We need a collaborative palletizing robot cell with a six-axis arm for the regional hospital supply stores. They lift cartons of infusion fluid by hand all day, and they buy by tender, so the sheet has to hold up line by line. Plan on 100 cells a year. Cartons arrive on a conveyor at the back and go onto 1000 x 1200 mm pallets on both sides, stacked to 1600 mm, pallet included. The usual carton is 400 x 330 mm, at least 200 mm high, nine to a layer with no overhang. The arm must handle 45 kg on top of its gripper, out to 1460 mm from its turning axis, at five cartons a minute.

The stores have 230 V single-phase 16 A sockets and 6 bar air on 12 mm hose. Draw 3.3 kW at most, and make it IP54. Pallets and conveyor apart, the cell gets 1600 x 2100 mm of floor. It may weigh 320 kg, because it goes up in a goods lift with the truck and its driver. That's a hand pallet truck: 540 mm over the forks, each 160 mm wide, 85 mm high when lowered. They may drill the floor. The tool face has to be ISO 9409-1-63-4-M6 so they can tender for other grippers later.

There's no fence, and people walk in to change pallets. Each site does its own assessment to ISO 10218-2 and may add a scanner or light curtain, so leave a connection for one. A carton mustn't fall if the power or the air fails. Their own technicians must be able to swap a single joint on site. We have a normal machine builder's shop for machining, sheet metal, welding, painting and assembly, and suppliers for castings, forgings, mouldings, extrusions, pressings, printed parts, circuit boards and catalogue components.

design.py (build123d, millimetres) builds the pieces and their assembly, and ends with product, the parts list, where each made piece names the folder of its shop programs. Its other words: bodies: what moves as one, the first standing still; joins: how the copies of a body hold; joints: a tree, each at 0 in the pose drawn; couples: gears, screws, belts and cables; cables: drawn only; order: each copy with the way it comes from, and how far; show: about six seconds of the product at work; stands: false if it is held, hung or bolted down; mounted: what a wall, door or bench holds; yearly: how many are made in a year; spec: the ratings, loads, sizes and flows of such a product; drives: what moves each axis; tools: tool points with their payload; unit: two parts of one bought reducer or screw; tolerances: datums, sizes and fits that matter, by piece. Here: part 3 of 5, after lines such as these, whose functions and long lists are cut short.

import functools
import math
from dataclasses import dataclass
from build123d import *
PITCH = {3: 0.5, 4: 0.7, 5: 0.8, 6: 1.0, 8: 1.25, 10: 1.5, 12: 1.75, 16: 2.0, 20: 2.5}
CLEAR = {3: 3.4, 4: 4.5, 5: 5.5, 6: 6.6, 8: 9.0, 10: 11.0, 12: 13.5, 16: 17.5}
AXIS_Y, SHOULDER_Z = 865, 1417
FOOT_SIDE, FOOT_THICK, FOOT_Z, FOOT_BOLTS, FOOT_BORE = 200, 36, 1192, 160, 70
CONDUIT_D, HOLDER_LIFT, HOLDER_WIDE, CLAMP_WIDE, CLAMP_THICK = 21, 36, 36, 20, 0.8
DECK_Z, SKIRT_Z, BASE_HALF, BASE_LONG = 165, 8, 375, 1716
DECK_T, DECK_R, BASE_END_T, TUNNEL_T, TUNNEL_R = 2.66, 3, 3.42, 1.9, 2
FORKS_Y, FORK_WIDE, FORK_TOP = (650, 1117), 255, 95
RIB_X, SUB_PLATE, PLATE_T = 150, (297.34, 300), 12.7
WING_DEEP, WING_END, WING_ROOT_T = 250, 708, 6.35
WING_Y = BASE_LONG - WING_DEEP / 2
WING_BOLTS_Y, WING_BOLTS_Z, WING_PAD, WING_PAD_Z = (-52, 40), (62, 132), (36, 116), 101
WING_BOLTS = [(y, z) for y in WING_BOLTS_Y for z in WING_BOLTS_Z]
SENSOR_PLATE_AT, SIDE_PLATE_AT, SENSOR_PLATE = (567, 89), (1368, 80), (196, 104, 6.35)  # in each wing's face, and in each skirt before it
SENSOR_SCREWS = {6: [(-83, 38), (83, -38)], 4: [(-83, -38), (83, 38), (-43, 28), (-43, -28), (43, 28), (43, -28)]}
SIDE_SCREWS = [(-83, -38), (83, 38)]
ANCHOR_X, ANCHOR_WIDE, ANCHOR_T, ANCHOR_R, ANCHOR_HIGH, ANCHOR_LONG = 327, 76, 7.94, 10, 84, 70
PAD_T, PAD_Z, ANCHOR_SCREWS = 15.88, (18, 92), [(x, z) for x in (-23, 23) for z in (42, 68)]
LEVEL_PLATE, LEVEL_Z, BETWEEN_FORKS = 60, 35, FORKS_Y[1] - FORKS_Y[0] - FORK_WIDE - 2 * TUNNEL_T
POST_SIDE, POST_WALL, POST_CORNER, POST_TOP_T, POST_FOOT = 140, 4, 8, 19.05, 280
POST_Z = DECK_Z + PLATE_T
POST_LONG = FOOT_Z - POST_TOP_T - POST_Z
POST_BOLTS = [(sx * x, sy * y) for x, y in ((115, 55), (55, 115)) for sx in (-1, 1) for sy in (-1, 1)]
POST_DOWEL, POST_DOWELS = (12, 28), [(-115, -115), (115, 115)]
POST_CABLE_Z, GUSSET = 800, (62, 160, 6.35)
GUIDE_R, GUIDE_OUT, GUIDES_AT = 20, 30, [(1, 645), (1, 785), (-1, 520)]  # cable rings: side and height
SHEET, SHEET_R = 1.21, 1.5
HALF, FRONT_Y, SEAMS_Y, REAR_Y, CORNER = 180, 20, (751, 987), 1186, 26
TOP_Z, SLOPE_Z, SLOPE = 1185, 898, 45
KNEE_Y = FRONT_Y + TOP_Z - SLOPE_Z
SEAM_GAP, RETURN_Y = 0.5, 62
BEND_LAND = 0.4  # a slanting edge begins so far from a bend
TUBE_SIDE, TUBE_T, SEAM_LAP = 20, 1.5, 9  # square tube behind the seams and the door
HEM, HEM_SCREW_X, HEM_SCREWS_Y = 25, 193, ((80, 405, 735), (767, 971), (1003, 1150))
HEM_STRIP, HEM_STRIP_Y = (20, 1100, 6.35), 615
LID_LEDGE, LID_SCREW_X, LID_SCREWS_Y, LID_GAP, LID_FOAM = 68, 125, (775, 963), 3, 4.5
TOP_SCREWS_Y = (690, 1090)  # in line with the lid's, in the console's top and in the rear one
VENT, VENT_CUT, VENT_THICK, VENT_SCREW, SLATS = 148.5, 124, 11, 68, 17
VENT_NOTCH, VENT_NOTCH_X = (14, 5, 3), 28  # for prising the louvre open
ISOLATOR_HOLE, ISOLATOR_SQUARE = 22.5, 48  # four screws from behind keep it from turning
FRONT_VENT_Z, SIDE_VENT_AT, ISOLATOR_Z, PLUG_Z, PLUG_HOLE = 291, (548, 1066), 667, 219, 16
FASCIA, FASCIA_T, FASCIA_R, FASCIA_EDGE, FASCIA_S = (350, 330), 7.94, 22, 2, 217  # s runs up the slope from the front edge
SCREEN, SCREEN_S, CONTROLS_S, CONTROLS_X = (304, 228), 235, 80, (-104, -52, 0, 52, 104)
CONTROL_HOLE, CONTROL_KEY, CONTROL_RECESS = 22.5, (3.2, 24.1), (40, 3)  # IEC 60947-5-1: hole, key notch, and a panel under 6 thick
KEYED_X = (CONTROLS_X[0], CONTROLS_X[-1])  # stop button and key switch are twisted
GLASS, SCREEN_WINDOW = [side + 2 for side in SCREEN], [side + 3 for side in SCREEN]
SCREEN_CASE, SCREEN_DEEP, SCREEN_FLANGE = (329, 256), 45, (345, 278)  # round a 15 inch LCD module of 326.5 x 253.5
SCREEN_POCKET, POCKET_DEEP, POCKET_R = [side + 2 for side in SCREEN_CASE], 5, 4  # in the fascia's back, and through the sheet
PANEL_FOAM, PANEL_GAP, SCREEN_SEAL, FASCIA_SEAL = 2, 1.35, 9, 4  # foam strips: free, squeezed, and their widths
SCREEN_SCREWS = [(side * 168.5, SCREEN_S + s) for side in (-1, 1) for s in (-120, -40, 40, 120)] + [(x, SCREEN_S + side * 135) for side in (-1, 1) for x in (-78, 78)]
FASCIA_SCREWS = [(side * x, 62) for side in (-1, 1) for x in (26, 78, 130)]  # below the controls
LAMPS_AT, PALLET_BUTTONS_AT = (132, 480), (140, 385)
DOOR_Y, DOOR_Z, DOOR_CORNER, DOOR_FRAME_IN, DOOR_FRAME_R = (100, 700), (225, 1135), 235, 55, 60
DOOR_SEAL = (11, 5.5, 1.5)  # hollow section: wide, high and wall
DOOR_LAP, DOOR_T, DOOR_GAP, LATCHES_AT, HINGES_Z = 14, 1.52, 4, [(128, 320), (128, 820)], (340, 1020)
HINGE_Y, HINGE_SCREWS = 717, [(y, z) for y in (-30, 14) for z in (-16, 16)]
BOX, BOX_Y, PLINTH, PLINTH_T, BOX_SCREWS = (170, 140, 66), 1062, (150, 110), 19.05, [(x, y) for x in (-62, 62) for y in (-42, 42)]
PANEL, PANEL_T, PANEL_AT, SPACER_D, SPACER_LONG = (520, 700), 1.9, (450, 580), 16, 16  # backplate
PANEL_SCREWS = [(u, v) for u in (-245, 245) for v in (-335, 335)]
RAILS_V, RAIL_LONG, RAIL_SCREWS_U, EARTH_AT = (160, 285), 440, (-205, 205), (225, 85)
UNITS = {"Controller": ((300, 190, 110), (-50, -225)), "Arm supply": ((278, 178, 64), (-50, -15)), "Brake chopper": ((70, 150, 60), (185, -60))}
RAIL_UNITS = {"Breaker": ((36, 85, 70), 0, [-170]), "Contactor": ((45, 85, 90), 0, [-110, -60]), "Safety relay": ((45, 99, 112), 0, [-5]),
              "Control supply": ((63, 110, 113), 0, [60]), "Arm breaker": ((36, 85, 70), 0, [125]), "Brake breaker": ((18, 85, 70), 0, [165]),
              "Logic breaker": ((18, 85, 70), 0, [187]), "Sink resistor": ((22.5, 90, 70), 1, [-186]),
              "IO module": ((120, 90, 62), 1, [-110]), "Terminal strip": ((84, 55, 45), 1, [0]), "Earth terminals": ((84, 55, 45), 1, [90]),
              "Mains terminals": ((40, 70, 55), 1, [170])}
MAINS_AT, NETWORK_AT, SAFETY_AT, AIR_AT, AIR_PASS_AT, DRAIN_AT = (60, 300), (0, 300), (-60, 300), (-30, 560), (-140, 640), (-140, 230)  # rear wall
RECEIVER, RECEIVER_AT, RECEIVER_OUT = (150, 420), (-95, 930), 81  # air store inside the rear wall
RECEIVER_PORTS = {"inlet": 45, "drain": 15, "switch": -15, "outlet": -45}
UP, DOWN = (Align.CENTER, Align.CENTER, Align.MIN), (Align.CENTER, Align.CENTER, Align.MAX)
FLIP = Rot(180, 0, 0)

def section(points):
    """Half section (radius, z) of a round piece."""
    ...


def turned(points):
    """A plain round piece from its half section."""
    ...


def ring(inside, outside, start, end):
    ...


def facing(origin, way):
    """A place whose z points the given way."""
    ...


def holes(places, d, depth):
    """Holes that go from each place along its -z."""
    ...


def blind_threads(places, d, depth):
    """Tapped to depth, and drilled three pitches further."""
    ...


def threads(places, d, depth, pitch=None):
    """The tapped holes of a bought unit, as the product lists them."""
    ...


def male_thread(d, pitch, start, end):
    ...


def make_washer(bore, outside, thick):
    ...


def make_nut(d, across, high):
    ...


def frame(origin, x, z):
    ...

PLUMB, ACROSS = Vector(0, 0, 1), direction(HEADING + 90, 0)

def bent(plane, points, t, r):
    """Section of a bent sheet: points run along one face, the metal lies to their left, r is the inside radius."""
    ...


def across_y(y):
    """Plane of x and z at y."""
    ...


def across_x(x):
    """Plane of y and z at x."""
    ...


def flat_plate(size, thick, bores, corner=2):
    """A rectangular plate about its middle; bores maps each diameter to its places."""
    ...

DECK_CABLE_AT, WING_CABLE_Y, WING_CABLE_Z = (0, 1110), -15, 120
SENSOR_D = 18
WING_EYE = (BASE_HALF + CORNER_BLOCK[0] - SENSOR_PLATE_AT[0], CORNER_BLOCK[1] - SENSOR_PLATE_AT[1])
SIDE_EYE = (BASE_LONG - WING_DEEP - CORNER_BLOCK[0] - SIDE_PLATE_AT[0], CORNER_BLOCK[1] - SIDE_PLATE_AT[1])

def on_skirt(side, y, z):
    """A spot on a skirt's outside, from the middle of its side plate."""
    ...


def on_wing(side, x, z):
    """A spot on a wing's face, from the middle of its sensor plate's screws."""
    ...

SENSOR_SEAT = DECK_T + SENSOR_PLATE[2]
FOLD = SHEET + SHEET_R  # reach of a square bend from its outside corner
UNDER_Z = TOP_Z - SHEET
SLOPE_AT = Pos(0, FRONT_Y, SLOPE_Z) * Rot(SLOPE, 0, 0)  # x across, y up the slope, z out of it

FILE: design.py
SLOPE_DROP = SHEET / math.cos(math.radians(SLOPE))
FRONT_VENT_AT = frame((0, FRONT_Y, FRONT_VENT_Z), (1, 0, 0), (0, -1, 0))
SIDE_VENT = frame((HALF, *SIDE_VENT_AT), (0, 1, 0), (1, 0, 0))
ISOLATOR_AT = frame((0, FRONT_Y, ISOLATOR_Z), (1, 0, 0), (0, -1, 0))
PLUG_AT = facing((HALF - CORNER / 2, FRONT_Y + CORNER / 2, PLUG_Z), (1, -1, 0))
VENT_SCREWS = [Pos(x * VENT_SCREW, y * VENT_SCREW) for x in (-1, 1) for y in (-1, 1)]
ISOLATOR_SCREWS = [Pos(x * ISOLATOR_SQUARE / 2, y * ISOLATOR_SQUARE / 2) for x in (-1, 1) for y in (-1, 1)]


def top_screws(y, z):
    return [Pos(side * LID_SCREW_X, y, z) for side in (-1, 1)]


def hem(side, start, end, section, corner=0):
    """The outward flange by which a side wall is screwed to the deck."""
    points = [(side * (HALF - SHEET), DECK_Z + 2 * FOLD), (side * (HALF - SHEET), DECK_Z), (side * (HALF + HEM), DECK_Z)]
    with BuildPart() as flange:
        extrude(bent(across_y(start), points[::side], SHEET, SHEET_R), end - start, dir=(0, 1, 0))
        if corner:
            fillet(flange.edges().filter_by(Axis.Z).group_by(Axis.Y)[-1].sort_by(Axis.X)[-1 if side > 0 else 0], corner)
        holes([Pos(side * HEM_SCREW_X, y, DECK_Z + SHEET) for y in HEM_SCREWS_Y[section]], CLEAR[5] + 0.5, SHEET)
    return flange.part

def side_wall(side, start):
    """A side of the console from y = start to the first seam, up to the underside of the console's top."""
    end, knee = SEAMS_Y[0] - SEAM_GAP, KNEE_Y + SLOPE_DROP - SHEET
    with BuildPart() as wall:
        with BuildSketch(across_x(side * (HALF - SHEET / 2))) as outline:
            Polygon((start, DECK_Z + FOLD), (end, DECK_Z + FOLD), (end, UNDER_Z), (knee, UNDER_Z), (start, SLOPE_Z - SLOPE_DROP + start - FRONT_Y), align=None)
            fillet(outline.vertices().sort_by_distance((knee, UNDER_Z))[0], SHEET_R)
        extrude(amount=SHEET / 2, both=True)
    return wall.part


def vent_holes(at):
    with Locations(at):
        Box(VENT_CUT, VENT_CUT, SHEET, align=DOWN, mode=Mode.SUBTRACT)
    holes([at * p for p in VENT_SCREWS], CLEAR[4], SHEET)


def make_console_shell():
    """Right side, front and both chamfered corners."""
    back, low = FRONT_Y + CORNER, SLOPE_Z - SLOPE_DROP
    ease = FOLD * math.tan(math.radians(22.5))  # reach of a 45 degree bend
    high = low + CORNER - ease
    plan = [(-HALF, RETURN_Y), (-HALF, back), (CORNER - HALF, FRONT_Y), (HALF - CORNER, FRONT_Y), (HALF, back), (HALF, back + 6)]
    with BuildPart() as shell:
        extrude(bent(Plane.XY.offset(DECK_Z + 0.3), plan, SHEET, SHEET_R), high - DECK_Z - 0.3, dir=(0, 0, 1))
        with Locations((0, FRONT_Y, low)):
            Box(2 * (HALF - CORNER - FOLD), 4 * FOLD, CORNER, align=UP, mode=Mode.SUBTRACT)
        for side in (-1, 1):
            # the chamfer rises under the slope, and the bend behind it ends level
            a, b = Vector(side * (HALF - CORNER), FRONT_Y), Vector(side * HALF, back)
            way, long = (b - a).normalized(), (b - a).length
            with BuildSketch(Plane(a, x_dir=way, z_dir=way.cross(PLUMB))):
                Polygon((-4 * FOLD, low), (ease + BEND_LAND, low), (long - ease - BEND_LAND, high), (-4 * FOLD, high), align=None)
            extrude(amount=2 * FOLD, both=True, mode=Mode.SUBTRACT)
        add(side_wall(1, back + 6))
        add(hem(1, back + 8, SEAMS_Y[0] - SEAM_GAP, 0))
        vent_holes(FRONT_VENT_AT)
        vent_holes(SIDE_VENT)
        holes([ISOLATOR_AT], ISOLATOR_HOLE, SHEET)
        holes([ISOLATOR_AT * p for p in ISOLATOR_SCREWS], CLEAR[4], SHEET)
        holes([PLUG_AT * Pos(0, 0, 1)], PLUG_HOLE, SHEET + 2)
    return shell.part


def make_door_frame():
    """Left side of the console."""
    with BuildPart() as wall:
        add(side_wall(-1, RETURN_Y))
        add(hem(-1, RETURN_Y, SEAMS_Y[0] - SEAM_GAP, 0))
        extrude(door_outline(0, across_x(-HALF)), SHEET, dir=(1, 0, 0), mode=Mode.SUBTRACT)
        holes([facing((-HALF, HINGE_Y + y, z0 + z), (-1, 0, 0)) for z0 in HINGES_Z for y, z in HINGE_SCREWS if y > 0], CLEAR[5], SHEET)
    return wall.part


def door_corners(inset=0):
    """The opening's corners as (y, z); one is cut off under the slope."""
    (front, back), (low, high) = ((a + inset, b - inset) for a, b in (DOOR_Y, DOOR_Z))
    cut = DOOR_CORNER - inset * (2 - math.sqrt(2))
    return [(back, high), (front + cut, high), (front, high - cut), (front, low), (back, low)]


def door_outline(grow, plane=Plane.XY):
    with BuildSketch(plane) as outline:
        Polygon(*door_corners(), align=None)
        fillet(outline.vertices(), 6)
        if grow:
            offset(amount=grow)
    return outline.sketch


def make_door():
    """Drawn in the plane of y and z."""
    with BuildPart() as door:
        extrude(door_outline(DOOR_LAP), DOOR_T)
        holes([Pos(y, z, DOOR_T) for y, z in LATCHES_AT], 19.5, DOOR_T)
        holes([Pos(HINGE_Y + y, z0 + z, DOOR_T) for z0 in HINGES_Z for y, z in HINGE_SCREWS if y < 0], CLEAR[5], DOOR_T)
    return door.part


def square_tube(plane=Plane.XY):
    with BuildSketch(plane) as tube:
        RectangleRounded(TUBE_SIDE, TUBE_SIDE, 2 * TUBE_T)
        RectangleRounded(TUBE_SIDE - 2 * TUBE_T, TUBE_SIDE - 2 * TUBE_T, TUBE_T, mode=Mode.SUBTRACT)
    return tube.sketch


def stiffener_way():
    """Centre line of the door's stiffener; its ends nearly meet over the upper hinge."""
    (y, z), *corners = door_corners(DOOR_FRAME_IN)
    return [(y - 1.5 * TUBE_SIDE, z), *corners, (y, z + TUBE_SIDE / 2)]


def make_door_stiffener():
    """Keeps the door flat on its gasket."""
    with BuildPart() as stiffener:
        with BuildLine() as way:
            FilletPolyline(*stiffener_way(), radius=DOOR_FRAME_R)
        sweep(square_tube(Plane(stiffener_way()[0], x_dir=(0, 1, 0), z_dir=(-1, 0, 0))), way.line)
    return stiffener.part


SEAM_POST, SEAM_RAIL = UNDER_Z - DECK_Z, 2 * (HALF - SHEET - TUBE_SIDE)


def make_seam_tube(long):
    """Stiffens a section's open end, and backs the seam to the middle panels and their lid."""
    with BuildPart() as tube:
        extrude(square_tube(), long)
    return tube.part


def make_door_gasket():
    """A hollow, flattened bulb with a vent; it gives by bending its wall."""
    wide, high, wall = DOOR_SEAL
    way = door_outline(DOOR_LAP / 2 - 0.5).faces()[0].outer_wire()
    run = way.edges().sort_by(SortBy.LENGTH)[-1]
    across = Plane(run @ 0, x_dir=PLUMB.cross(run % 0), z_dir=run % 0)
    with BuildPart() as gasket:
        with BuildSketch(across):
            with Locations((0, high / 2)):
                SlotOverall(wide, high)
                SlotOverall(wide - 2 * wall, high - 2 * wall, mode=Mode.SUBTRACT)
        sweep(path=way)
        holes([across.location * Pos(0, high / 2, 50) * Rot(0, 90, 0) * Pos(0, 0, wide)], 2, wide)
    return gasket.part


def make_console_top():
    with BuildPart() as top:
        extrude(bent(across_x(0), [(SEAMS_Y[0] - SEAM_GAP, TOP_Z), (KNEE_Y, TOP_Z), (FRONT_Y, SLOPE_Z)], SHEET, SHEET_R), HALF, both=True)
        for side in (-1, 1):
            with BuildSketch(Plane(SLOPE_AT)):
                Polygon((side * (HALF - CORNER), 0), (side * HALF, 0), (side * HALF, CORNER / math.cos(math.radians(SLOPE))), align=None)
            extrude(amount=2 * SHEET, both=True, mode=Mode.SUBTRACT)
        with BuildSketch(Plane(SLOPE_AT * Pos(0, SCREEN_S))):
            RectangleRounded(*SCREEN_POCKET, POCKET_R)
        extrude(amount=2 * SHEET, both=True, mode=Mode.SUBTRACT)
        holes([SLOPE_AT * Pos(x, CONTROLS_S, 1) for x in CONTROLS_X], CONTROL_RECESS[0] + 1, 3)
        holes([SLOPE_AT * Pos(x, s, 1) for x, s in SCREEN_SCREWS + FASCIA_SCREWS], CLEAR[3], 3)
        holes(top_screws(TOP_SCREWS_Y[0], TOP_Z), CLINCH_HOLE, SHEET)
        holes([Pos(side * LAMPS_AT[0], LAMPS_AT[1], TOP_Z) for side in (-1, 1)], 22.5, SHEET)
        holes([Pos(side * PALLET_BUTTONS_AT[0], PALLET_BUTTONS_AT[1], TOP_Z) for side in (-1, 1)], 22.5, SHEET)
    return top.part


def fascia_blank():
    with BuildPart() as fascia:
        with BuildSketch():
            with Locations((0, FASCIA_S)):
                RectangleRounded(*FASCIA, FASCIA_R)
            with Locations((0, SCREEN_S)):
                Rectangle(*SCREEN_WINDOW, mode=Mode.SUBTRACT)
        extrude(amount=FASCIA_T)
        holes([Pos(x, CONTROLS_S, FASCIA_T) for x in CONTROLS_X], CONTROL_HOLE, FASCIA_T)
    return fascia.part


KEY_REACH = CONTROL_KEY[1] - CONTROL_HOLE / 2


def fascia_strip(grow=0):
    """The way of the seal round the fascia's edge."""
    with BuildSketch() as strip:
        with Locations((0, FASCIA_S)):
            RectangleRounded(*[side + 2 * grow for side in FASCIA], FASCIA_R + grow)
            RectangleRounded(*[side - 2 * FASCIA_SEAL for side in FASCIA], FASCIA_R - FASCIA_SEAL, mode=Mode.SUBTRACT)
    return strip.sketch


def make_fascia():
    """It is screwed down hard on the sheet, and so squeezes the foam in its rebate by a set amount."""
    with BuildPart() as fascia:
        add(fascia_blank())
        fillet(fascia.faces().sort_by(Axis.Z)[-1].outer_wire().edges(), FASCIA_EDGE)
        extrude(fascia_strip(1), PANEL_GAP, mode=Mode.SUBTRACT)
        with BuildSketch():
            with Locations((0, SCREEN_S)):
                RectangleRounded(*SCREEN_POCKET, POCKET_R)
        extrude(amount=POCKET_DEEP, mode=Mode.SUBTRACT)
        holes([Pos(x, CONTROLS_S) * FLIP for x in CONTROLS_X], *CONTROL_RECESS)
        with BuildSketch():
            with Locations(*[(x, CONTROLS_S + KEY_REACH / 2) for x in KEYED_X]):
                SlotOverall(KEY_REACH, CONTROL_KEY[0], rotation=90)
        extrude(amount=FASCIA_T, mode=Mode.SUBTRACT)
        blind_threads([Pos(x, s) * FLIP for x, s in SCREEN_SCREWS + FASCIA_SCREWS], 3, 4.5)
    return fascia.part


def make_fascia_seal():
    """Between fascia and sheet, all round."""
    with BuildPart() as seal:
        extrude(fascia_strip(), PANEL_FOAM)
    return seal.part


def make_screen_seal():
    """Between the computer's bezel and the floor of the fascia's pocket, all round the glass."""
    with BuildPart() as seal:
        with BuildSketch():
            RectangleRounded(*[side + 2 + 2 * SCREEN_SEAL for side in SCREEN_WINDOW], POCKET_R)
            Rectangle(*[side + 2 for side in SCREEN_WINDOW], mode=Mode.SUBTRACT)
        extrude(amount=PANEL_FOAM)
    return seal.part


MIDDLE_Y, MIDDLE_LONG, CLINCH_HOLE = sum(SEAMS_Y) / 2, SEAMS_Y[1] - SEAMS_Y[0], 5.4


def make_middle_panel():
    """The right one; turned about the middle section's centre it is the left."""
    points = [(HALF - LID_LEDGE, UNDER_Z - SHEET), (HALF - SHEET, UNDER_Z - SHEET), (HALF - SHEET, DECK_Z), (HALF + HEM, DECK_Z)]
    with BuildPart() as panel:
        extrude(bent(across_y(0), points, SHEET, SHEET_R), MIDDLE_LONG / 2 - SEAM_GAP, both=True)
        # the ledge is notched for the seam rails
        with Locations(*[(HALF, side * MIDDLE_LONG / 2, UNDER_Z - FOLD) for side in (-1, 1)]):
            Box(2 * LID_LEDGE + 2, 2 * SEAM_LAP + 2, 2 * FOLD, align=UP, mode=Mode.SUBTRACT)
        holes([Pos(HEM_SCREW_X, y - MIDDLE_Y, DECK_Z + SHEET) for y in HEM_SCREWS_Y[1]], CLEAR[5] + 0.5, SHEET)
        holes([Pos(LID_SCREW_X, y - MIDDLE_Y, UNDER_Z) for y in LID_SCREWS_Y], CLINCH_HOLE, SHEET)
    return panel.part


def make_middle_lid():
    with BuildPart() as lid:
        with BuildSketch():
            Rectangle(2 * HALF, MIDDLE_LONG - 2 * SEAM_GAP)
            with Locations((0, AXIS_Y - MIDDLE_Y)):
                RectangleRounded(FOOT_SIDE + 2 * LID_GAP, FOOT_SIDE + 2 * LID_GAP, 8 + LID_GAP, mode=Mode.SUBTRACT)
        extrude(amount=SHEET)
        holes([Pos(side * LID_SCREW_X, y - MIDDLE_Y, SHEET) for side in (-1, 1) for y in LID_SCREWS_Y], CLEAR[4] + 0.5, SHEET)
    return lid.part


def on_rear(spot):
    return frame((spot[0], REAR_Y, spot[1]), (-1, 0, 0), (0, 1, 0))


REGULATOR_SCREWS = [Pos(x, 45) for x in (-30, 30)]
RECEIVER_SCREWS = [Pos(x, y) for x in (-30, 30) for y in (-120, 120)]


def make_rear_shell():
    start = SEAMS_Y[1] + SEAM_GAP
    with BuildPart() as shell:
        extrude(bent(Plane.XY.offset(DECK_Z + FOLD), [(HALF, start), (HALF, REAR_Y), (-HALF, REAR_Y), (-HALF, start)], SHEET, SHEET_R), UNDER_Z - DECK_Z - FOLD, dir=(0, 0, 1))
        for side in (-1, 1):
            add(hem(side, start, REAR_Y - 6, 2, corner=20))
        holes([on_rear(p) for p in (MAINS_AT, NETWORK_AT, SAFETY_AT, AIR_PASS_AT, DRAIN_AT)], 22.5, SHEET)
        holes([on_rear(RECEIVER_AT) * p for p in RECEIVER_SCREWS], CLEAR[6], SHEET)
        holes([on_rear(AIR_AT) * p for p in REGULATOR_SCREWS], CLEAR[5], SHEET)
    return shell.part


REAR_LONG, BOX_WAY = REAR_Y - SEAMS_Y[1] - SEAM_GAP, 40


def make_rear_top():
    middle = REAR_Y - REAR_LONG / 2
    nuts = [(x, y + BOX_Y - middle) for x, y in BOX_SCREWS] + [(side * LID_SCREW_X, TOP_SCREWS_Y[1] - middle) for side in (-1, 1)]
    return flat_plate((2 * HALF, REAR_LONG), SHEET, {CLINCH_HOLE: nuts, BOX_WAY: [(0, BOX_Y - middle)]}, FOLD)


def make_box_plinth():
    return flat_plate(PLINTH, PLINTH_T, {CLEAR[4]: BOX_SCREWS, BOX_WAY: [(0, 0)]}, 4)


BOX_LID_SCREWS = [Pos(x * (BOX[0] / 2 - 7), y * (BOX[1] / 2 - 7), BOX[2] - 4) for x in (-1, 1) for y in (-1, 1)]
BOX_GLAND = frame((BOX[0] / 2, -4, 33), (0, -1, 0), (1, 0, 0))


def make_junction_box():
    with BuildPart() as box:
        with BuildSketch():
            RectangleRounded(*BOX[:2], 4)
        extrude(amount=BOX[2] - 4)
        with BuildSketch(Plane.XY.offset(3)):
            Rectangle(BOX[0] - 6, BOX[1] - 26)
            Rectangle(BOX[0] - 26, BOX[1] - 6)
        extrude(amount=BOX[2], mode=Mode.SUBTRACT)
        holes([Pos(x, y, 3) for x, y in BOX_SCREWS], CLEAR[4], 3)
        holes([Pos(0, 0, 3)], BOX_WAY, 3)
        holes(BOX_LID_SCREWS, 4, 12)
        holes([BOX_GLAND], 20, 3)
    return box.part


def make_junction_box_lid():
    with BuildPart() as lid:
        with BuildSketch():
            RectangleRounded(*BOX[:2], 4)
        extrude(amount=4)
        holes([Pos(p.position.X, p.position.Y, 4) for p in BOX_LID_SCREWS], CLEAR[4], 4)
    return lid.part


ELBOW_LIFT, ELBOW_SWEEP, CLIP_LIFT = 18, 25, (17, 26)


def make_conduit_elbow():
    """Right-angle conduit gland, M20; the conduit leaves along x."""
    with BuildPart() as elbow:
        revolve(section([(0, -8), (10, -8), (10, 0), (14, 0), (14, ELBOW_LIFT), (0, ELBOW_LIFT)]), Axis.Z)
        with Locations((0, 0, ELBOW_LIFT)):
            Sphere(15)
            with Locations(Pos(12, 0, 0) * Rot(0, 90, 0)):
                Cylinder(16, 24)
                Cylinder(CONDUIT_D / 2 + 0.3, 24, mode=Mode.SUBTRACT)
        holes([Pos(0, 0, ELBOW_LIFT - ELBOW_SWEEP)], 16.6, 8)
        with BuildSketch(Plane.XY.offset(ELBOW_LIFT - ELBOW_SWEEP)):
            Circle(8.3)
        revolve(axis=Axis((ELBOW_SWEEP, 0, ELBOW_LIFT - ELBOW_SWEEP), (0, 1, 0)), revolution_arc=90, mode=Mode.SUBTRACT)
    return elbow.part


def make_conduit_clip():
    """P-clip: the tab lies on z = 0 with its hole at the origin, and the eye runs along y."""
    out, up = CLIP_LIFT
    with BuildPart() as clip:
        with BuildSketch(Plane.XZ):
            with Locations((up, out)):
                Circle(CONDUIT_D / 2 + 5)
            Polygon((-7, 0), (up, 0), (up, 4), (up - 8, 6), (up - 12, 2), (-7, 2), align=None)
            with Locations((up, out)):
                Circle(CONDUIT_D / 2 + 1, mode=Mode.SUBTRACT)
        extrude(amount=9, both=True)
        holes([Pos(0, 0, 2)], CLEAR[5], 2)
    return clip.part


# ---------------------------------------------------------------- bought controls: the panel's face is z = 0
BUSH_D, BUSH_PITCH = 22, 1.5
KEYED_BEZEL_R = 14.5  # its sealing ring lies outside the notch
KEY_LUG, KEY_LUG_AT = (2.6, 2, 3), (0, BUSH_D / 2, 0)  # lies in the hole's notch, so that a device that is twisted doesn't turn


def bushed(head, long=30):
    """A panel device: its head above the panel, and an M22 bush with the contacts behind."""
    return turned([*head, (BUSH_D / 2, 0), (BUSH_D / 2, -20), (9, -20), (9, -long - 8), (0, -long - 8)])


def make_stop_button():
    with BuildPart() as button:
        add(bushed([(0, 25), (8, 24.5), (14, 22), (15, 20), (15, 14), (9, 13), (9, 6), (KEYED_BEZEL_R, 6), (KEYED_BEZEL_R, 0)]))
        with Locations(KEY_LUG_AT):
            Box(*KEY_LUG, align=DOWN)
    return button.part


def make_push_button():
    return bushed([(0, 2.6), (9, 2.6), (9, 1.8), (10, 1.8), (10, 2.6), (11.5, 2.6), (12.8, 1), (12.8, 0)])


def make_key_switch():
    with BuildPart() as switch:
        add(bushed([(0, 8), (11, 8), (KEYED_BEZEL_R, 5), (KEYED_BEZEL_R, 0)]))
        with BuildSketch(Plane.YZ):
            with Locations((0, 24)):
                RectangleRounded(22, 22, 6)
            with Locations((0, 10)):
                Rectangle(8, 10)
            with Locations((0, 29)):
                Circle(2.5, mode=Mode.SUBTRACT)
        extrude(amount=2, both=True)
        with Locations(KEY_LUG_AT):
            Box(*KEY_LUG, align=DOWN)
    return switch.part


def make_lamp_base():
    return bushed([(0, 20), (25, 20), (25, 0)])


def make_lamp_dome():
    with BuildPart() as dome:
        with BuildSketch(Plane.XZ):
            with Locations((0, 17.5)):
                Circle(24.5)
            with Locations((0, 20)):
                Rectangle(30, 30, align=Align.MIN, mode=Mode.INTERSECT)
        revolve(axis=Axis.Z)
    return dome.part


def make_isolator_base():
    with BuildPart() as base:
        with BuildSketch():
            RectangleRounded(62, 62, 4)
        extrude(amount=8)
        Cylinder(BUSH_D / 2, 14, align=DOWN)
        holes([p * FLIP for p in ISOLATOR_SCREWS], 4, 7)
    return base.part


def make_isolator_plate():
    with BuildPart() as plate:
        with BuildSketch(Plane.XY.offset(8)):
            RectangleRounded(58, 58, 3)
        extrude(amount=2)
    return plate.part


def make_isolator_knob():
    """A tapered grip on a conical skirt; the padlock's slide lies in its front, under a thumb tab."""
    with BuildPart() as knob:
        revolve(section([(0, 10), (24, 10), (24, 12), (19, 19), (0, 19)]), Axis.Z)
        for z, wide, high in ((19, 22, 35), (28, 15, 33), (46, 11, 31)):
            with BuildSketch(Plane.XY.offset(z)):
                SlotOverall(high, wide, rotation=90)
        loft(ruled=True)
        with Locations((0, 14, 42)):
            Box(9, 7, 10)
        with Locations((0, -2, 46)):
            Box(4, 23, 2, align=UP)
        with Locations((0, -3, 39)):
            Box(22, 18, 4, mode=Mode.SUBTRACT)
    return knob.part


def make_isolator_switch():
    with BuildPart() as body:
        Box(40, 66, 56, align=DOWN)
        Box(62, 62, 3, align=DOWN)
        holes([Pos()], ISOLATOR_HOLE, 15)
        holes(ISOLATOR_SCREWS, CLEAR[4], 3)
    return body.part


def make_vent():
    """Louvre with its filter mat and four threaded inserts; y is up, and a plain strip with a notch lies under the slats."""
    half, pitch, root = VENT / 2, VENT / SLATS, 6.5
    teeth = [p for k in range(1, SLATS) for p in ((root, k * pitch - half), (VENT_THICK, k * pitch - half), (VENT_THICK, (k + 0.25) * pitch - half), (root, (k + 0.7) * pitch - half))]
    with BuildPart() as vent:
        with BuildSketch(Plane.ZY):
            Polygon((0, -half), (VENT_THICK - 2, -half), (VENT_THICK - 2, pitch - half), *teeth[1:-1], (root, half), (0, half), align=None)
        extrude(amount=half, both=True)
        with Locations(*[(0, (k + 0.85) * pitch - half, 0) for k in range(1, SLATS - 2)]):
            Box(VENT_CUT - 4, 0.25 * pitch, 2 * VENT_THICK, mode=Mode.SUBTRACT)
        with Locations((VENT_NOTCH_X, -half, VENT_THICK - 2)):
            Box(*VENT_NOTCH, align=(Align.CENTER, Align.MIN, Align.MAX), mode=Mode.SUBTRACT)
        holes([p * FLIP for p in VENT_SCREWS], 4, 5.8)
    return vent.part


def make_fan():
    with BuildPart() as fan:
        Box(VENT - 2, VENT - 2, 2, align=DOWN)
        Box(120, 120, 40, align=DOWN)
        add(turned(ring(24, 57, -40, 0)), mode=Mode.SUBTRACT)
        with Locations(*[Rot(0, 0, a) * Pos(40, 0, -22) * Rot(40, 0, 0) for a in range(0, 360, 60)]):
            Box(38, 26, 1.5)
        holes(VENT_SCREWS, CLEAR[4], 2)
    return fan.part


BEZEL_Z = POCKET_DEEP - PANEL_GAP


def make_display():
    """The cover glass is bonded on the bezel, and stands flush in the fascia."""
    with BuildPart() as glass:
        with Locations((0, SCREEN_S, BEZEL_Z)):
            Box(*GLASS, FASCIA_T - BEZEL_Z, align=UP)
    return glass.part


def make_touch_computer():
    """Its case reaches through the sheet into the fascia's pocket, and its flange lies behind the sheet."""
    with BuildPart() as computer:
        with BuildSketch(Plane.XY.offset(BEZEL_Z)):
            with Locations((0, SCREEN_S)):
                RectangleRounded(*SCREEN_CASE, POCKET_R - 1)
        extrude(amount=-BEZEL_Z - SHEET - SCREEN_DEEP)
        with Locations((0, SCREEN_S, -SHEET)):
            Box(*SCREEN_FLANGE, 1, align=DOWN)
        holes([Pos(x, s, -SHEET) for x, s in SCREEN_SCREWS], CLEAR[3], 1)
    return computer.part


DOOR_STEP = DOOR_GAP + DOOR_T
KNUCKLE_R, KNUCKLE_Z, HINGE_LONG, LEAF = 5, DOOR_STEP + 5, 50, 4


def make_frame_leaf():
    """Half of a stepped surface hinge, with the pin: z is out of the frame's face, and the door lies at -x."""
    with BuildPart() as leaf:
        with BuildSketch(Plane.XZ):
            Polygon((0, 0), (24, 0), (24, LEAF), (KNUCKLE_R - 1, LEAF), (KNUCKLE_R - 1, KNUCKLE_Z), (0, KNUCKLE_Z), align=None)
            with Locations((0, KNUCKLE_Z)):
                Circle(KNUCKLE_R)
        extrude(amount=HINGE_LONG / 2, both=True)
        with Locations((0, 0, LEAF)):
            Box(4 * KNUCKLE_R, HINGE_LONG / 2 + 0.2, 4 * KNUCKLE_R, align=UP, mode=Mode.SUBTRACT)
        with Locations((0, 0, KNUCKLE_Z)):
            Cylinder(2.5, HINGE_LONG, rotation=(90, 0, 0))
        holes([Pos(y, z, LEAF) for y, z in HINGE_SCREWS if y > 0], CLEAR[5], LEAF)
    return leaf.part


def make_door_leaf():
    """The other half."""
    with BuildPart() as leaf:
        with Locations((-KNUCKLE_R - 0.3, 0, DOOR_STEP)):
            Box(35, HINGE_LONG, LEAF, align=(Align.MAX, Align.CENTER, Align.MIN))
        with BuildSketch(Plane.XZ):
            with Locations((0, DOOR_STEP)):
                Rectangle(2 * KNUCKLE_R, LEAF, align=(Align.MAX, Align.MIN))
            with Locations((0, KNUCKLE_Z)):
                Circle(KNUCKLE_R)
                Circle(2.55, mode=Mode.SUBTRACT)
        extrude(amount=HINGE_LONG / 4, both=True)
        holes([Pos(y, z, DOOR_STEP + LEAF) for y, z in HINGE_SCREWS if y < 0], CLEAR[5], LEAF)
    return leaf.part


LATCH_REACH, LATCH_D, LATCH_LONG, LATCH_SQUARE, CAM_T = DOOR_STEP + SHEET, 19, 16, 7, 4


def make_latch_housing():
    return turned([(7.1, 4), (12, 4), (14, 0), (LATCH_D / 2, 0), (LATCH_D / 2, -LATCH_LONG), (6.05, -LATCH_LONG), (6.05, -4), (7.1, -4)])


def make_latch_spindle():
    """One square takes the key, and the other the cam."""
    with BuildPart() as spindle:
        revolve(section([(0, -3), (7, -3), (7, -4), (6, -4), (6, -LATCH_LONG - 0.2), (0, -LATCH_LONG - 0.2)]), Axis.Z)
        with BuildSketch(Plane.XY.offset(4)):
            Rectangle(LATCH_SQUARE, LATCH_SQUARE)
        extrude(amount=-4 - LATCH_LONG - CAM_T)
        holes([Pos(0, 0, -LATCH_LONG - CAM_T) * FLIP], 5, 10)
    return spindle.part


def make_latch_cam():
    """Cranked tongue that points to -x; its ramps draw the door onto the gasket."""
    hub, tip = -LATCH_LONG - 0.2, -LATCH_REACH
    with BuildPart() as cam:
        with BuildSketch(Plane.XZ):
            Polygon((9, hub), (-13, hub), (-22, tip), (-44, tip), (-44, tip - CAM_T), (-23.6, tip - CAM_T), (-14.6, hub - CAM_T), (9, hub - CAM_T), align=None)
        extrude(amount=9, both=True)
        with BuildSketch(across_x(-45)):
            for side in (-1, 1):
                Polygon(*[(side * 2, tip), (side * 9, tip - 3), (side * 9, tip)][::side], align=None)
        extrude(amount=26, mode=Mode.SUBTRACT)
        Box(LATCH_SQUARE + 0.1, LATCH_SQUARE + 0.1, 60, mode=Mode.SUBTRACT)
    return cam.part


# ---------------------------------------------------------------- electrics and air
def unit_screws(name):
    (wide, high, _), _ = UNITS[name]
    return [(x * (wide / 2 + 8), y * (high / 2 - 15)) for x in (-1, 1) for y in (-1, 1)]


def backplate_threads():
    return [(u + x, v + y) for name, (_, (u, v)) in UNITS.items() for x, y in unit_screws(name)] + [(u, v) for u in RAIL_SCREWS_U for v in RAILS_V]


def make_backplate():
    return flat_plate(PANEL, PANEL_T, {CLEAR[6]: PANEL_SCREWS, CLINCH_HOLE: backplate_threads()}, 6)


def make_backplate_spacer():
    return turned(ring(3, SPACER_D / 2, 0, SPACER_LONG))


def make_unit(name):
    (wide, high, deep), _ = UNITS[name]
    with BuildPart() as unit:
        Box(wide, high, deep, align=UP)
        Box(wide + 32, high, 2, align=UP)
        holes([Pos(x, y, 2) for x, y in unit_screws(name)], CLEAR[4], 2)
        with Locations((0, high / 2 - 12, deep)):
            Box(0.7 * wide, 14, 10, align=UP)
    return unit.part


RAIL_HIGH = 7.5


def make_rail():
    """EN 60715, 35 x 7.5."""
    half = [(13.5, 0), (13.5, RAIL_HIGH - 1), (17.5, RAIL_HIGH - 1), (17.5, RAIL_HIGH), (12.5, RAIL_HIGH), (12.5, 1)]
    with BuildPart() as rail:
        with BuildSketch(Plane.YZ):
            Polygon(*half, *[(-y, z) for y, z in half[::-1]], align=None)
        extrude(amount=RAIL_LONG / 2, both=True)
        holes([Pos(u, 0, 1) for u in RAIL_SCREWS_U], CLEAR[4], 1)
    return rail.part


def make_rail_unit(name):
    (wide, high, deep), _, _ = RAIL_UNITS[name]
    with BuildPart() as unit:
        with Locations((0, 0, 4)):
            Box(wide, high, 0.7 * deep, align=UP)
            Box(wide, 0.55 * high, deep, align=UP)
        with Locations((0, 0, RAIL_HIGH)):
            Box(wide, 35, 1, align=DOWN, mode=Mode.SUBTRACT)
            Box(wide, 33.8, 4, align=DOWN, mode=Mode.SUBTRACT)
    return unit.part


def make_gland():
    """Done up on a cord or tube of 10."""
    return turned([(5, 22), (10, 22), (13, 16), (13, 0), (BUSH_D / 2, 0), (BUSH_D / 2, -12), (6.5, -12), (6.5, 10), (5, 12)])


def make_blanking_plug():
    r = PLUG_HOLE / 2
    return turned([(0, 1), (r + 1, 1), (r + 1.5, 0), (r, 0), (r, -SHEET), (r + 0.6, -SHEET), (r - 0.5, -SHEET - 3), (r - 1.5, -SHEET - 3), (r - 1.5, -0.5), (0, -0.5)])


def make_network_socket():
    with BuildPart() as socket:
        add(bushed([(0, 6), (14, 6), (14, 0)], 20))
        with Locations((0, 0, 6)):
            Box(12, 9, 14, align=DOWN, mode=Mode.SUBTRACT)
    return socket.part


def make_safety_socket():
    with BuildPart() as socket:
        add(bushed([(0, 14), (6, 14), (6, 4), (14, 4), (14, 0)], 20))
        holes([Pos(0, 0, 14)], 8.5, 9)
    return socket.part


def receiver_port(name):
    """Under the receiver. The drain takes from its floor, and the others end in standpipes."""
    return Pos(RECEIVER_PORTS[name], -RECEIVER[1] / 2 - 30, -RECEIVER_OUT)


def make_air_receiver():
    """Its two feet lie on z = 0, and y is up."""
    d, long = RECEIVER
    with BuildPart() as receiver:
        with Locations(Pos(0, 0, -RECEIVER_OUT) * Rot(90, 0, 0)):
            Cylinder(d / 2, long)
        fillet(receiver.edges().filter_by(GeomType.CIRCLE), d / 4)
        with Locations((0, -long / 2 - 10, -RECEIVER_OUT)):
            Box(2 * RECEIVER_PORTS["inlet"] + 20, 40, 26)
        # the relief valve
        with Locations(facing((0, -long / 2 - 18, -RECEIVER_OUT - 13), (0, 0, -1))):
            Cylinder(8, 30, align=UP)
        with Locations(*[(0, p.position.Y) for p in RECEIVER_SCREWS[:2]]):
            Box(84, 24, 22, align=DOWN)
        holes(RECEIVER_SCREWS, 6, 13)
    return receiver.part


def make_regulator():
    """Along x: filter and regulator, non-return valve, and last the lockable valve that shuts the supply and vents all behind it, with its silencer and the gauge. y is up."""
    with BuildPart() as regulator:
        with Locations((0, 25, 0)):
            Box(80, 60, 8, align=UP)
        with Locations((0, 0, 6)):
            Box(100, 40, 48, align=UP)
        for x, y, radius, long in ((-28, -62, 20, 86), (-28, 36, 15, 34), (30, 30, 16, 22), (30, -34, 9, 30)):
            with Locations(Pos(x, y, 32) * Rot(90, 0, 0)):
                Cylinder(radius, long)
        with Locations((30, 0, 54)):
            Cylinder(19, 14, align=UP)
        holes([p * FLIP for p in REGULATOR_SCREWS], 5, 8)
    return regulator.part


def make_drain_cock():
    """The tube plugs in behind the wall, and the spout points down."""
    with BuildPart() as cock:
        add(bushed([(0, 30), (9, 30), (9, 5), (14, 5), (14, 0)], 20))
        with Locations(facing((0, 0, 20), (0, -1, 0))):
            Cylinder(4, 22, align=UP)
        with Locations((0, 0, 30)):
            Box(32, 6, 8, align=UP)
        holes([facing((0, -22, 20), (0, -1, 0))], 4, 12)
    return cock.part


# name: hole, and thickness of the wall
GROMMETS = {"Deck grommet": (30, DECK_T), "Rib grommet": (24, DECK_T), "Wing grommet": (16, DECK_T + WING_ROOT_T), "Pedestal grommet": (25, POST_WALL)}


def make_grommet(name):
    """Its head lies on z = 0, and its lip snaps out behind the wall."""
    r, wall = GROMMETS[name][0] / 2, GROMMETS[name][1]
    return turned([(r - 2, 2), (r + 2, 2), (r + 3, 0), (r, 0), (r, -wall), (r + 0.7, -wall), (r - 0.5, -wall - 3), (r - 2, -wall - 3)])


def make_earth_stud():
    """Weld stud M6 on its contact plate, with lug, lock washer and nut."""
    with BuildPart() as stud:
        revolve(section([(0, 0), (11, 0), (11, 1.5), (6, 1.5), (6, 4), (3, 4), (3, 14), (0, 14)]), Axis.Z)
        with BuildSketch(Plane.XY.offset(4)):
            RegularPolygon(5, 6, major_radius=False)
        extrude(amount=5)
    return stud.part


def make_cabinet_key():
    """Spare key of the door's latches; it hangs by the hole at its origin."""
    with BuildPart() as key:
        with BuildSketch():
            with Locations((0, -8)):
                RectangleRounded(21, 21, 6, rotation=45)
            Circle(2, mode=Mode.SUBTRACT)
        extrude(amount=1.25, both=True)
        add(turned([(0, 17), (3.5, 17), (3.5, 40), (6.5, 43), (6.5, 55), (0, 55)]).rotate(Axis.X, 90))
        with Locations((0, -55, 0)):
            Box(LATCH_SQUARE + 0.3, 16, LATCH_SQUARE + 0.3, mode=Mode.SUBTRACT)
    return key.part


def make_mains_plug():
    """IEC 60309, 16 A; the cord enters at z = 0."""
    return turned([(0, 0), (12, 0), (17, 25), (25, 40), (28, 85), (28, 95), (22, 95), (22, 130), (19, 130), (19, 98), (0, 98)])


def make_air_coupling():
    """Quick coupling; the hose enters at z = 0."""
    return turned([(4, 0), (9, 0), (9, 14), (11, 16), (11, 50), (4, 50)])


def make_hose_union():
    """Push-in union in the air hose, about its middle."""
    half = [(8, 6), (10.5, 8), (10.5, 21), (8, 21), (8, 23), (10, 23), (10, 25), (6, 25)]
    return turned([*[(r, -z) for r, z in half[::-1]], *half])


def make_weld_nut():
    with BuildPart() as nut:
        add(make_nut(5, 8, 5))
        add(make_washer(5, 15.5, 0.8))
    return nut.part


def make_clinch_nut():
    return turned([(2, -0.9), (CLINCH_HOLE / 2, -0.9), (CLINCH_HOLE / 2, 0), (3.95, 0), (3.95, 2), (2, 2)])


# ---------------------------------------------------------------- the cell, step by step
# Every screw of arm and gripper is set with medium threadlocker, and the air threads with sealant
PIECES, PLACES, JOINS = {}, {}, []
WHITE, CABINET, BLACK, SATIN, RUBBER = "#dcdee0 paint", "#e4e6e2 paint", "#232528 paint", "#26262e paint", "#26272a rubber"
ALU, STEEL, DC01 = "aluminium 6061-T6", "mild steel S235", "steel DC01"


def made(name, material, finish):
    PIECES[name] = {"folder": name.lower().replace(" ", "_"), "material": material, "finish": finish}
    return name


def bought(name, what, finish=None, material=None, grams=None, **more):
    PIECES[name] = {key: value for key, value in {"bought": what, "finish": finish, "material": material, "grams": grams, **more}.items() if value}
    return name


def last(name, back=0):
    return f"{name}-{len(PLACES[name]) - back}"


def fit(name, places, body="frame", way=(0, 0, 1), travel=60, joins=(), **how):
    """Places copies of a piece and gives the steps that bring them in; way is in each copy's own frame."""
    steps = {}
    for place in places if isinstance(places, list) else [places]:
        PLACES.setdefault(name, []).append((body, place))
        JOINS.extend([last(name), other, kind] for other, kind in joins)
        steps.setdefault(toward(place, way), []).append(last(name))
    return [{"put": names, **(how or {"from": list(way), "travel": travel})} for way, names in steps.items()]

def toward(place, way=(0, 0, 1)):
    return tuple(round(v, 6) + 0.0 for v in (place * Pos(*way)).position - place.position)


def together(*steps):
    """The parts of one bought unit go in as one."""
    return [{**steps[0][0], "put": [name for step in steps for name in step[0]["put"]]}]


def aside(name, steps, way, travel):
    """Builds a group on the bench, then brings it in."""
    return [{"group": name, "steps": steps}, {"put": ["@" + name], "from": list(way), "travel": travel}]


def welded(*others):
    return [(other, "weld") for other in others]


def screw(name, standard, d, length):
    return bought(name, f"{standard} M{d}x{length}")


def dowel(name, d, length):
    return bought(name, f"ISO2338 {d}x{length}")


def hard_dowel(name, d, length):
    return bought(name, f"hardened dowel pin, ISO 8734, {d} m6 x {length}", "steel", "steel", round(d ** 2 * length / 162, 1))


def panel_nut(at, behind):
    """The ring nut of a panel device, behind a panel of that thickness."""
    name = bought("Panel nut", "panel nut M22 x 1.5", "dark grey plastic", "PA6", 2, threads=threads([Pos(0, 0, 5)], BUSH_D, 5, BUSH_PITCH))
    return fit(name, at * Pos(0, 0, -behind) * FLIP, travel=45)


def bush_thread(long=20):
    return male_thread(BUSH_D, BUSH_PITCH, 0, -long)


def grommet(name, at, wall):
    hole, thick = GROMMETS[name]
    return fit(bought(name, f"open grommet for a {hole} hole in {thick:.1f}", RUBBER, "rubber EPDM", 3), at, travel=30, joins=[(wall, "snap")])


PANEL_FRAME = frame((HALF - SHEET - SPACER_LONG, *PANEL_AT), (0, -1, 0), (-1, 0, 0))
PANEL_FACE = PANEL_FRAME * Pos(0, 0, PANEL_T)
# the main weldments and loose panels each have an earth stud of their own
EARTH_STUDS = {"Backplate-1": PANEL_FACE * Pos(*EARTH_AT), "Door-1": facing((-HALF - DOOR_GAP, 590, 960), (1, 0, 0)), "Deck-1": Pos(-110, 600, DECK_Z),
               "Pedestal tube-1": facing((0, AXIS_Y - POST_SIDE / 2, 420), (0, -1, 0)), "Console shell-1": facing((HALF - SHEET, 150, 760), (-1, 0, 0)),
               "Middle panel-1": facing((HALF - SHEET, MIDDLE_Y - 60, 560), (-1, 0, 0)), "Middle panel-2": facing((SHEET - HALF, MIDDLE_Y + 60, 560), (1, 0, 0)),
               "Rear shell-1": facing((-105, REAR_Y - SHEET, 460), (0, -1, 0))}


def earth_stud(on, body="frame"):
    return fit(bought("Earth stud", "earth weld stud M6 with contact plate, lug, lock washer and nut", "brass", "steel", 12), EARTH_STUDS[on], body, travel=30, joins=welded(on))


def weld_nuts(places, on, body="frame"):
    return fit(bought("Weld nut", "flanged weld nut M5, ISO 21670", "steel", "steel", 3, threads=threads([Pos(0, 0, 5)], 5, 5)), places, body, travel=20, joins=welded(on))


def clinch_nuts(places, on):
    return fit(bought("Clinch nut", "CLINCH M4"), places, travel=20, joins=[(on, "press")])


def sensor_seat(eye):
    return eye * Pos(0, 0, -SENSOR_SEAT) * FLIP


def build_base():
    steps = fit(made("Deck", STEEL, BLACK), Pos())
    ends = [frame((0, BASE_END_T, 0), (1, 0, 0), (0, -1, 0)), frame((0, BASE_LONG - BASE_END_T, 0), (-1, 0, 0), (0, 1, 0))]
    under = DECK_Z - DECK_T
    strips = [Pos(x * HEM_SCREW_X, HEM_STRIP_Y, under - HEM_STRIP[2]) for x in (-1, 1)]
    steps += earth_stud("Deck-1") + fit(made("Hem strip", STEEL, BLACK), strips, way=(0, 0, -1), travel=170, joins=welded("Deck-1"))
    steps += fit(made("Sub plate", STEEL, BLACK), Pos(0, AXIS_Y, under - PLATE_T), way=(0, 0, -1), travel=170, joins=welded("Deck-1"))
    steps += fit(made("Base rib", STEEL, BLACK), [Pos(x * RIB_X - DECK_T / 2, 0, 0) for x in (-1, 1)], way=(0, 0, -1), travel=170, joins=welded("Deck-1", "Sub plate-1"))
    spine = welded("Deck-1", "Base rib-1", "Base rib-2")
    steps += fit(made("Fork tunnel", STEEL, BLACK), [Pos(0, y, 0) for y in FORKS_Y], way=(0, 0, -1), travel=110, joins=spine)
    steps += fit(made("Base end", STEEL, BLACK), ends, joins=spine)
    feet = [[Pos(x * (BASE_HALF - DECK_T - LEVEL_PLATE / 2), y, 0) for x in (-1, 1)]
            for y in (sum(FORKS_Y) / 2, BASE_END_T + LEVEL_PLATE / 2, BASE_LONG - BASE_END_T - LEVEL_PLATE / 2)]
    steps += fit(made("Middle level plate", STEEL, BLACK), [p * Pos(0, 0, LEVEL_Z) for p in feet[0]], way=(0, 0, -1), joins=welded("Deck-1", "Fork tunnel-1", "Fork tunnel-2"))
    pads = [frame((side * (BASE_HALF - DECK_T), WING_Y + y, WING_PAD_Z), (0, -side, 0), (-side, 0, 0)) for side in (-1, 1) for y in WING_BOLTS_Y]
    steps += fit(made("Wing pad", STEEL, BLACK), pads, way=(0, -1, 0), travel=170, joins=welded("Deck-1"))
    for k, end in enumerate(ends, 1):
        steps += fit(made("Corner level plate", STEEL, BLACK), [p * Pos(0, 0, LEVEL_Z) for p in feet[k]], way=(0, 0, -1), joins=welded("Deck-1", f"Base end-{k}"))
        steps += fit(made("Anchor pad", STEEL, BLACK), [end * Pos(x * ANCHOR_X, sum(PAD_Z) / 2, BASE_END_T) for x in (-1, 1)], joins=welded(f"Base end-{k}"))
    foot = bought("Levelling foot", "levelling foot M12 x 48, hexagon base 50, with locking patch", "zinc steel", "steel", 190, threads=male_thread(12, PITCH[12], 14, 62))
    steps += fit(foot, sum(feet, []), way=(0, 0, -1), travel=90) + grommet("Deck grommet", Pos(*DECK_CABLE_AT, DECK_Z), "Deck-1")
    steps += fit(dowel("Pedestal dowel", *POST_DOWEL), [Pos(x, AXIS_Y + y, under - PLATE_T) for x, y in POST_DOWELS], joins=[("Sub plate-1", "press")])
    cable_way = lambda side, x: facing((side * x, WING_Y + WING_CABLE_Y, WING_CABLE_Z), (-side, 0, 0))
    plate_screw = lambda d: screw(f"Sensor plate screw M{d}", "ISO7380", d, 10)
    sensor = bought("Pallet sensor", "diffuse photoelectric sensor M18, 24 V", "black plastic", "PBT", 40, threads=male_thread(SENSOR_D, 1, 0, 0.5 - SENSOR_SEAT))
    for k, side in enumerate((-1, 1), 1):
        steps += grommet("Rib grommet", cable_way(side, RIB_X - DECK_T / 2), f"Base rib-{k}")
        middle = side * (BASE_HALF - DECK_T - SENSOR_PLATE[2] / 2)
        steps += fit(made("Side plate", STEEL, "zinc steel"), frame((middle - SENSOR_PLATE[2] / 2, *SIDE_PLATE_AT), (0, 1, 0), (1, 0, 0)), way=(0, -1, 0), travel=170)
        steps += fit(plate_screw(6), [on_skirt(side, *p) for p in SIDE_SCREWS])
        steps += fit(sensor, sensor_seat(on_skirt(side, *SIDE_EYE)), path=[[-20 * side, 0, 0], [0, 0, -100]])
    for side, name in ((1, "Right wing"), (-1, "Left wing")):
        wing = fit(made(name, STEEL, BLACK), Pos())
        plate = lambda x, thick: frame((side * (x + thick / 2) - thick / 2, WING_Y, 0), (0, 1, 0), (1, 0, 0))
        wing += fit(made("Wing root", STEEL, BLACK), plate(BASE_HALF, WING_ROOT_T), way=(0, 0, -side), joins=welded(last(name)))
        wing += fit(made("Wing end", STEEL, BLACK), plate(WING_END - DECK_T, DECK_T), way=(0, 0, side), joins=welded(last(name)))
        face = frame(on_wing(side, 0, 0).position, (side, 0, 0), (0, -side, 0))
        wing += fit(made("Sensor plate", STEEL, "zinc steel"), face * Pos(0, 0, -side * (DECK_T + SENSOR_PLATE[2] / 2) - SENSOR_PLATE[2] / 2), way=(0, 0, -side), travel=WING_DEEP)
        for d, spots in SENSOR_SCREWS.items():
            wing += fit(plate_screw(d), [on_wing(side, *p) for p in spots])
        wing += fit(sensor, sensor_seat(on_wing(side, *WING_EYE)), travel=WING_DEEP)
        steps += aside(name.lower(), wing, (side, 0, 0), 80)
        bolts = [facing((side * (BASE_HALF + WING_ROOT_T), WING_Y + y, z), (side, 0, 0)) for y, z in WING_BOLTS]
        steps += fit(screw("Wing screw", "ISO4762", 10, 20), bolts, path=[[side * 60, 0, 0], [0, WING_DEEP, 0]])
        steps += grommet("Wing grommet", cable_way(side, BASE_HALF - DECK_T), last("Wing root"))
    anchors = [Pos(x * ANCHOR_X, -PAD_T, 0) for x in (-1, 1)] + [Pos(x * ANCHOR_X, BASE_LONG + PAD_T, 0) * Rot(0, 0, 180) for x in (-1, 1)]
    steps += fit(made("Anchor bracket", STEEL, BLACK), anchors, way=(0, -1, 0))
    seats = [a * facing((x, -ANCHOR_T, z), (0, -1, 0)) for a in anchors for x, z in ANCHOR_SCREWS]
    steps += fit(bought("Anchor washer", "ISO7089 M10"), seats)
    return steps + fit(bought("Anchor screw", "ISO4762 M10x25", "stainless steel"), [p * Pos(0, 0, 2) for p in seats])


def build_pedestal():
    at = Pos(0, AXIS_Y, POST_Z)
    post = fit(made("Pedestal foot", STEEL, BLACK), Pos(0, AXIS_Y, DECK_Z))
    post += fit(made("Pedestal tube", STEEL, BLACK), at, joins=welded("Pedestal foot-1"))
    gussets = [at * Rot(0, 0, a) * Pos(POST_SIDE / 2, 0, 0) * Rot(90, 0, 0) for a in range(0, 360, 90)]
    post += fit(made("Gusset", STEEL, BLACK), gussets, way=(1, 0, 0), travel=90, joins=welded("Pedestal foot-1", "Pedestal tube-1"))
    post += fit(made("Pedestal top", STEEL, BLACK), at * Pos(0, 0, POST_LONG), joins=welded("Pedestal tube-1"))
    guides = [frame((side * POST_SIDE / 2, AXIS_Y, z), (side, 0, 0), (0, 1, 0)) for side, z in GUIDES_AT]
    post += earth_stud("Pedestal tube-1")
    post += fit(bought("Cable guide", "self-adhesive cable ring 40", "black plastic", "PA6", 12), guides, way=(1, 0, 0), joins=[("Pedestal tube-1", "glue")])
    post += grommet("Pedestal grommet", facing((0, AXIS_Y - POST_SIDE / 2, POST_CABLE_Z), (0, -1, 0)), "Pedestal tube-1")
    return aside("pedestal", post, (0, 0, 1), 100) + fit(screw("Pedestal screw", "ISO4762", 12, 30), [at * Pos(x, y) for x, y in POST_BOLTS], travel=50)


UNIT_NAMES = {"Controller": ("robot controller, EtherCAT and CAN FD master, 24 V 40 W", "dark grey paint", 3800),
              "Arm supply": ("power supply 230 V to 48 V 3000 W with current limit and short-circuit shutdown", "aluminium", 4000),
              "Brake chopper": ("braking chopper 55 V with 300 W resistor", "aluminium", 700),
              "Breaker": ("circuit breaker 2-pole C16", "light grey plastic", 230),
              "Contactor": ("DC contactor 80 A, two make and two break poles, coil 24 V, with mirror contact", "dark grey plastic", 520),
              "Safety relay": ("configurable safety relay 24 V, four two-channel inputs, monitored manual reset, feedback loop, instant and 1 s delayed contacts", "yellow plastic", 320),
              "Control supply": ("rail power supply 230 V to 24 V 240 W", "aluminium", 900),
              "Arm breaker": ("DC circuit breaker 60 V C40", "light grey plastic", 230),
              "Brake breaker": ("DC circuit breaker 60 V C3", "light grey plastic", 115),
              "Logic breaker": ("DC circuit breaker 60 V C2", "light grey plastic", 115),
              "Sink resistor": ("rail-mounted wire-wound resistor 0.1 ohm, 100 W for 10 s", "dark grey plastic", 180),
              "IO module": ("EtherCAT module, 16 inputs and 16 outputs, 24 V", "light grey plastic", 260),
              "Terminal strip": ("rail terminal strip, 14 ways, 32 A", "grey plastic", 170),
              "Earth terminals": ("rail earth terminals, 14 ways", "#7fb030 plastic", 230),
              "Mains terminals": ("rail supply terminals 230 V 32 A, L, N and PE, with partitions and screwed warning cover", "orange plastic", 90)}


def build_backplate():
    steps = fit(made("Backplate", "galvanised steel DX51D", "zinc steel"), PANEL_FRAME) + earth_stud("Backplate-1")
    steps += clinch_nuts([PANEL_FRAME * Pos(u, v) * FLIP for u, v in backplate_threads()], "Backplate-1")
    steps += fit(bought("Rail", "mounting rail EN 60715 35 x 7.5 x 440", "zinc steel", "steel", 150), [PANEL_FACE * Pos(0, v) for v in RAILS_V])
    spots = [(u, v, 1) for u in RAIL_SCREWS_U for v in RAILS_V]
    for name, (_, (u, v)) in UNITS.items():
        what, finish, grams = UNIT_NAMES[name]
        steps += fit(bought(name, what, finish, "steel", grams), PANEL_FACE * Pos(u, v), travel=130)
        spots += [(u + x, v + y, 2) for x, y in unit_screws(name)]
    steps += fit(screw("Unit screw", "ISO4762", 4, 8), [PANEL_FACE * Pos(*p) for p in spots], travel=140)
    for name, (_, rail, along) in RAIL_UNITS.items():
        what, finish, grams = UNIT_NAMES[name]
        steps += fit(bought(name, what, finish, "PA6 V0", grams), [PANEL_FACE * Pos(u, RAILS_V[rail]) for u in along], travel=130, joins=[(f"Rail-{rail + 1}", "snap")])
    return steps


def build_controls():
    vent = bought("Vent", "filter louvre 148.5 x 148.5, IP54, with brass inserts M4", "#e8e8e8 plastic", "ABS", 120, threads=threads([p * FLIP for p in VENT_SCREWS], 4, 5.8))
    steps = fit(vent, [FRONT_VENT_AT, SIDE_VENT])
    steps += fit(bought("Fan", "filter fan 120 x 120, 24 V 5 W", "black plastic", "PBT", 260), FRONT_VENT_AT * Pos(0, 0, -SHEET), path=[[0, 40, 0], [0, 0, -260]])
    vent_screw = screw("Vent screw", "ISO4762", 4, 6)
    steps += fit(screw("Fan screw", "ISO4762", 4, 8), [FRONT_VENT_AT * p * Pos(0, 0, -SHEET - 2) * FLIP for p in VENT_SCREWS], travel=800)
    steps += fit(vent_screw, [SIDE_VENT * p * Pos(0, 0, -SHEET) * FLIP for p in VENT_SCREWS], travel=60)
    steps += fit(bought("Blanking plug", f"blanking plug for a {PLUG_HOLE} hole", "black plastic", "LDPE", 1), PLUG_AT, joins=[("Console shell-1", "snap")])
    handle = "padlockable isolator handle 60 x 60, IP65, four-hole fixing on a 48 square, with brass inserts M4"
    steps += together(fit(bought("Isolator base", handle, "black plastic", "PA6", 30, threads=threads([p * FLIP for p in ISOLATOR_SCREWS], 4, 7)), ISOLATOR_AT),
                      fit(bought("Isolator plate", handle, "#e6cc2a plastic", "PA6", 8), ISOLATOR_AT),
                      fit(bought("Isolator knob", handle, "#b03a34 plastic", "PA6", 25), ISOLATOR_AT))
    switch = bought("Isolator switch", "switch disconnector 230 V 25 A, for four-hole front mounting", "dark grey plastic", "PA6 V0", 180)
    steps += fit(switch, ISOLATOR_AT * Pos(0, 0, -SHEET), way=(0, 0, -1), travel=800)
    steps += fit(screw("Isolator screw", "ISO4762", 4, 10), [ISOLATOR_AT * p * Pos(0, 0, -SHEET - 3) * FLIP for p in ISOLATOR_SCREWS], travel=800)
    # Both foam strips stick to the fascia, and are drawn at their free thickness, into what they press on
    strip = lambda name, wide, grams: bought(name, f"self-adhesive closed-cell EPDM foam strip {wide} x {PANEL_FOAM}", "dark grey foam", "foam", grams)
    squeezed = PANEL_GAP - PANEL_FOAM
    fascia = fit(made("Fascia", ALU, "#17181c paint"), SLOPE_AT)
    fascia += fit(strip("Fascia seal", FASCIA_SEAL, 2), SLOPE_AT * Pos(0, 0, squeezed), way=(0, 0, -1), joins=[("Fascia-1", "glue")])
    fascia += fit(strip("Screen seal", SCREEN_SEAL, 3), SLOPE_AT * Pos(0, SCREEN_S, BEZEL_Z + squeezed), way=(0, 0, -1), joins=[("Fascia-1", "glue")])
    steps += aside("fascia", fascia, toward(SLOPE_AT), 60)
    steps += fit(screw("Fascia screw", "ISO4762", 3, 5), [SLOPE_AT * Pos(x, s, -SHEET) * FLIP for x, s in FASCIA_SCREWS])
    button = lambda name, what, finish: bought(name, what + ", 22 mm, 24 V, IP65 with sealing ring", finish, "stainless steel 304", 35, threads=bush_thread())
    controls = [button("Stop button", "emergency stop button, two break contacts", "#d0303a plastic"), button("Push button", "push button, two make contacts", "stainless steel"),
                button("Lit button", "amber lit reset button", "#f6b13c plastic"), "Push button", button("Key switch", "key switch with its key, two make contacts", "#3a3c40 plastic")]
    for name, x in zip(controls, CONTROLS_X):
        at = SLOPE_AT * Pos(x, CONTROLS_S, FASCIA_T)
        steps += fit(name, at) + panel_nut(at, FASCIA_T - CONTROL_RECESS[1])
    screen = "15 inch touch panel computer for rear mounting, front IP65, 24 V 30 W"
    by_the_door = {"path": [list(toward(SLOPE_AT, (0, 0, -20))), [0, 160, 0], [0, 0, -60], [-400, 0, 0]]}
    steps += together(fit(bought("Touch computer", screen, "dark grey paint", "aluminium", 2400), SLOPE_AT, **by_the_door),
                      fit(bought("Display", screen, "#e9d5e9 plastic", "glass", 600), SLOPE_AT, joins=[("Touch computer-1", "glue")]))
    steps += fit(screw("Screen screw", "ISO4762", 3, 6), [SLOPE_AT * Pos(x, s, -SHEET - 1) * FLIP for x, s in SCREEN_SCREWS])
    lamp = "three-colour dome lamp 50 mm, 24 V 1 W, IP65 with sealing ring"
    for side in (-1, 1):
        at = Pos(side * LAMPS_AT[0], LAMPS_AT[1], TOP_Z)
        steps += together(fit(bought("Lamp base", lamp, "#4a4c50 plastic", "PC", 35, threads=bush_thread()), at), fit(bought("Lamp dome", lamp, "white plastic", "PC", 15), at))
        steps += panel_nut(at, SHEET)
        at = Pos(side * PALLET_BUTTONS_AT[0], PALLET_BUTTONS_AT[1], TOP_Z)
        steps += fit(button("Pallet button", "green lit push button", "#7fe0a0 plastic"), at) + panel_nut(at, SHEET)
    return steps


HINGES_AT = [frame((-HALF, HINGE_Y, z), (0, 1, 0), (-1, 0, 0)) for z in HINGES_Z]
LATCHES = {f"{name} latch": frame((-HALF - DOOR_STEP, y, z), (0, 1, 0), (-1, 0, 0)) for name, (y, z) in zip(("lower", "upper"), LATCHES_AT)}
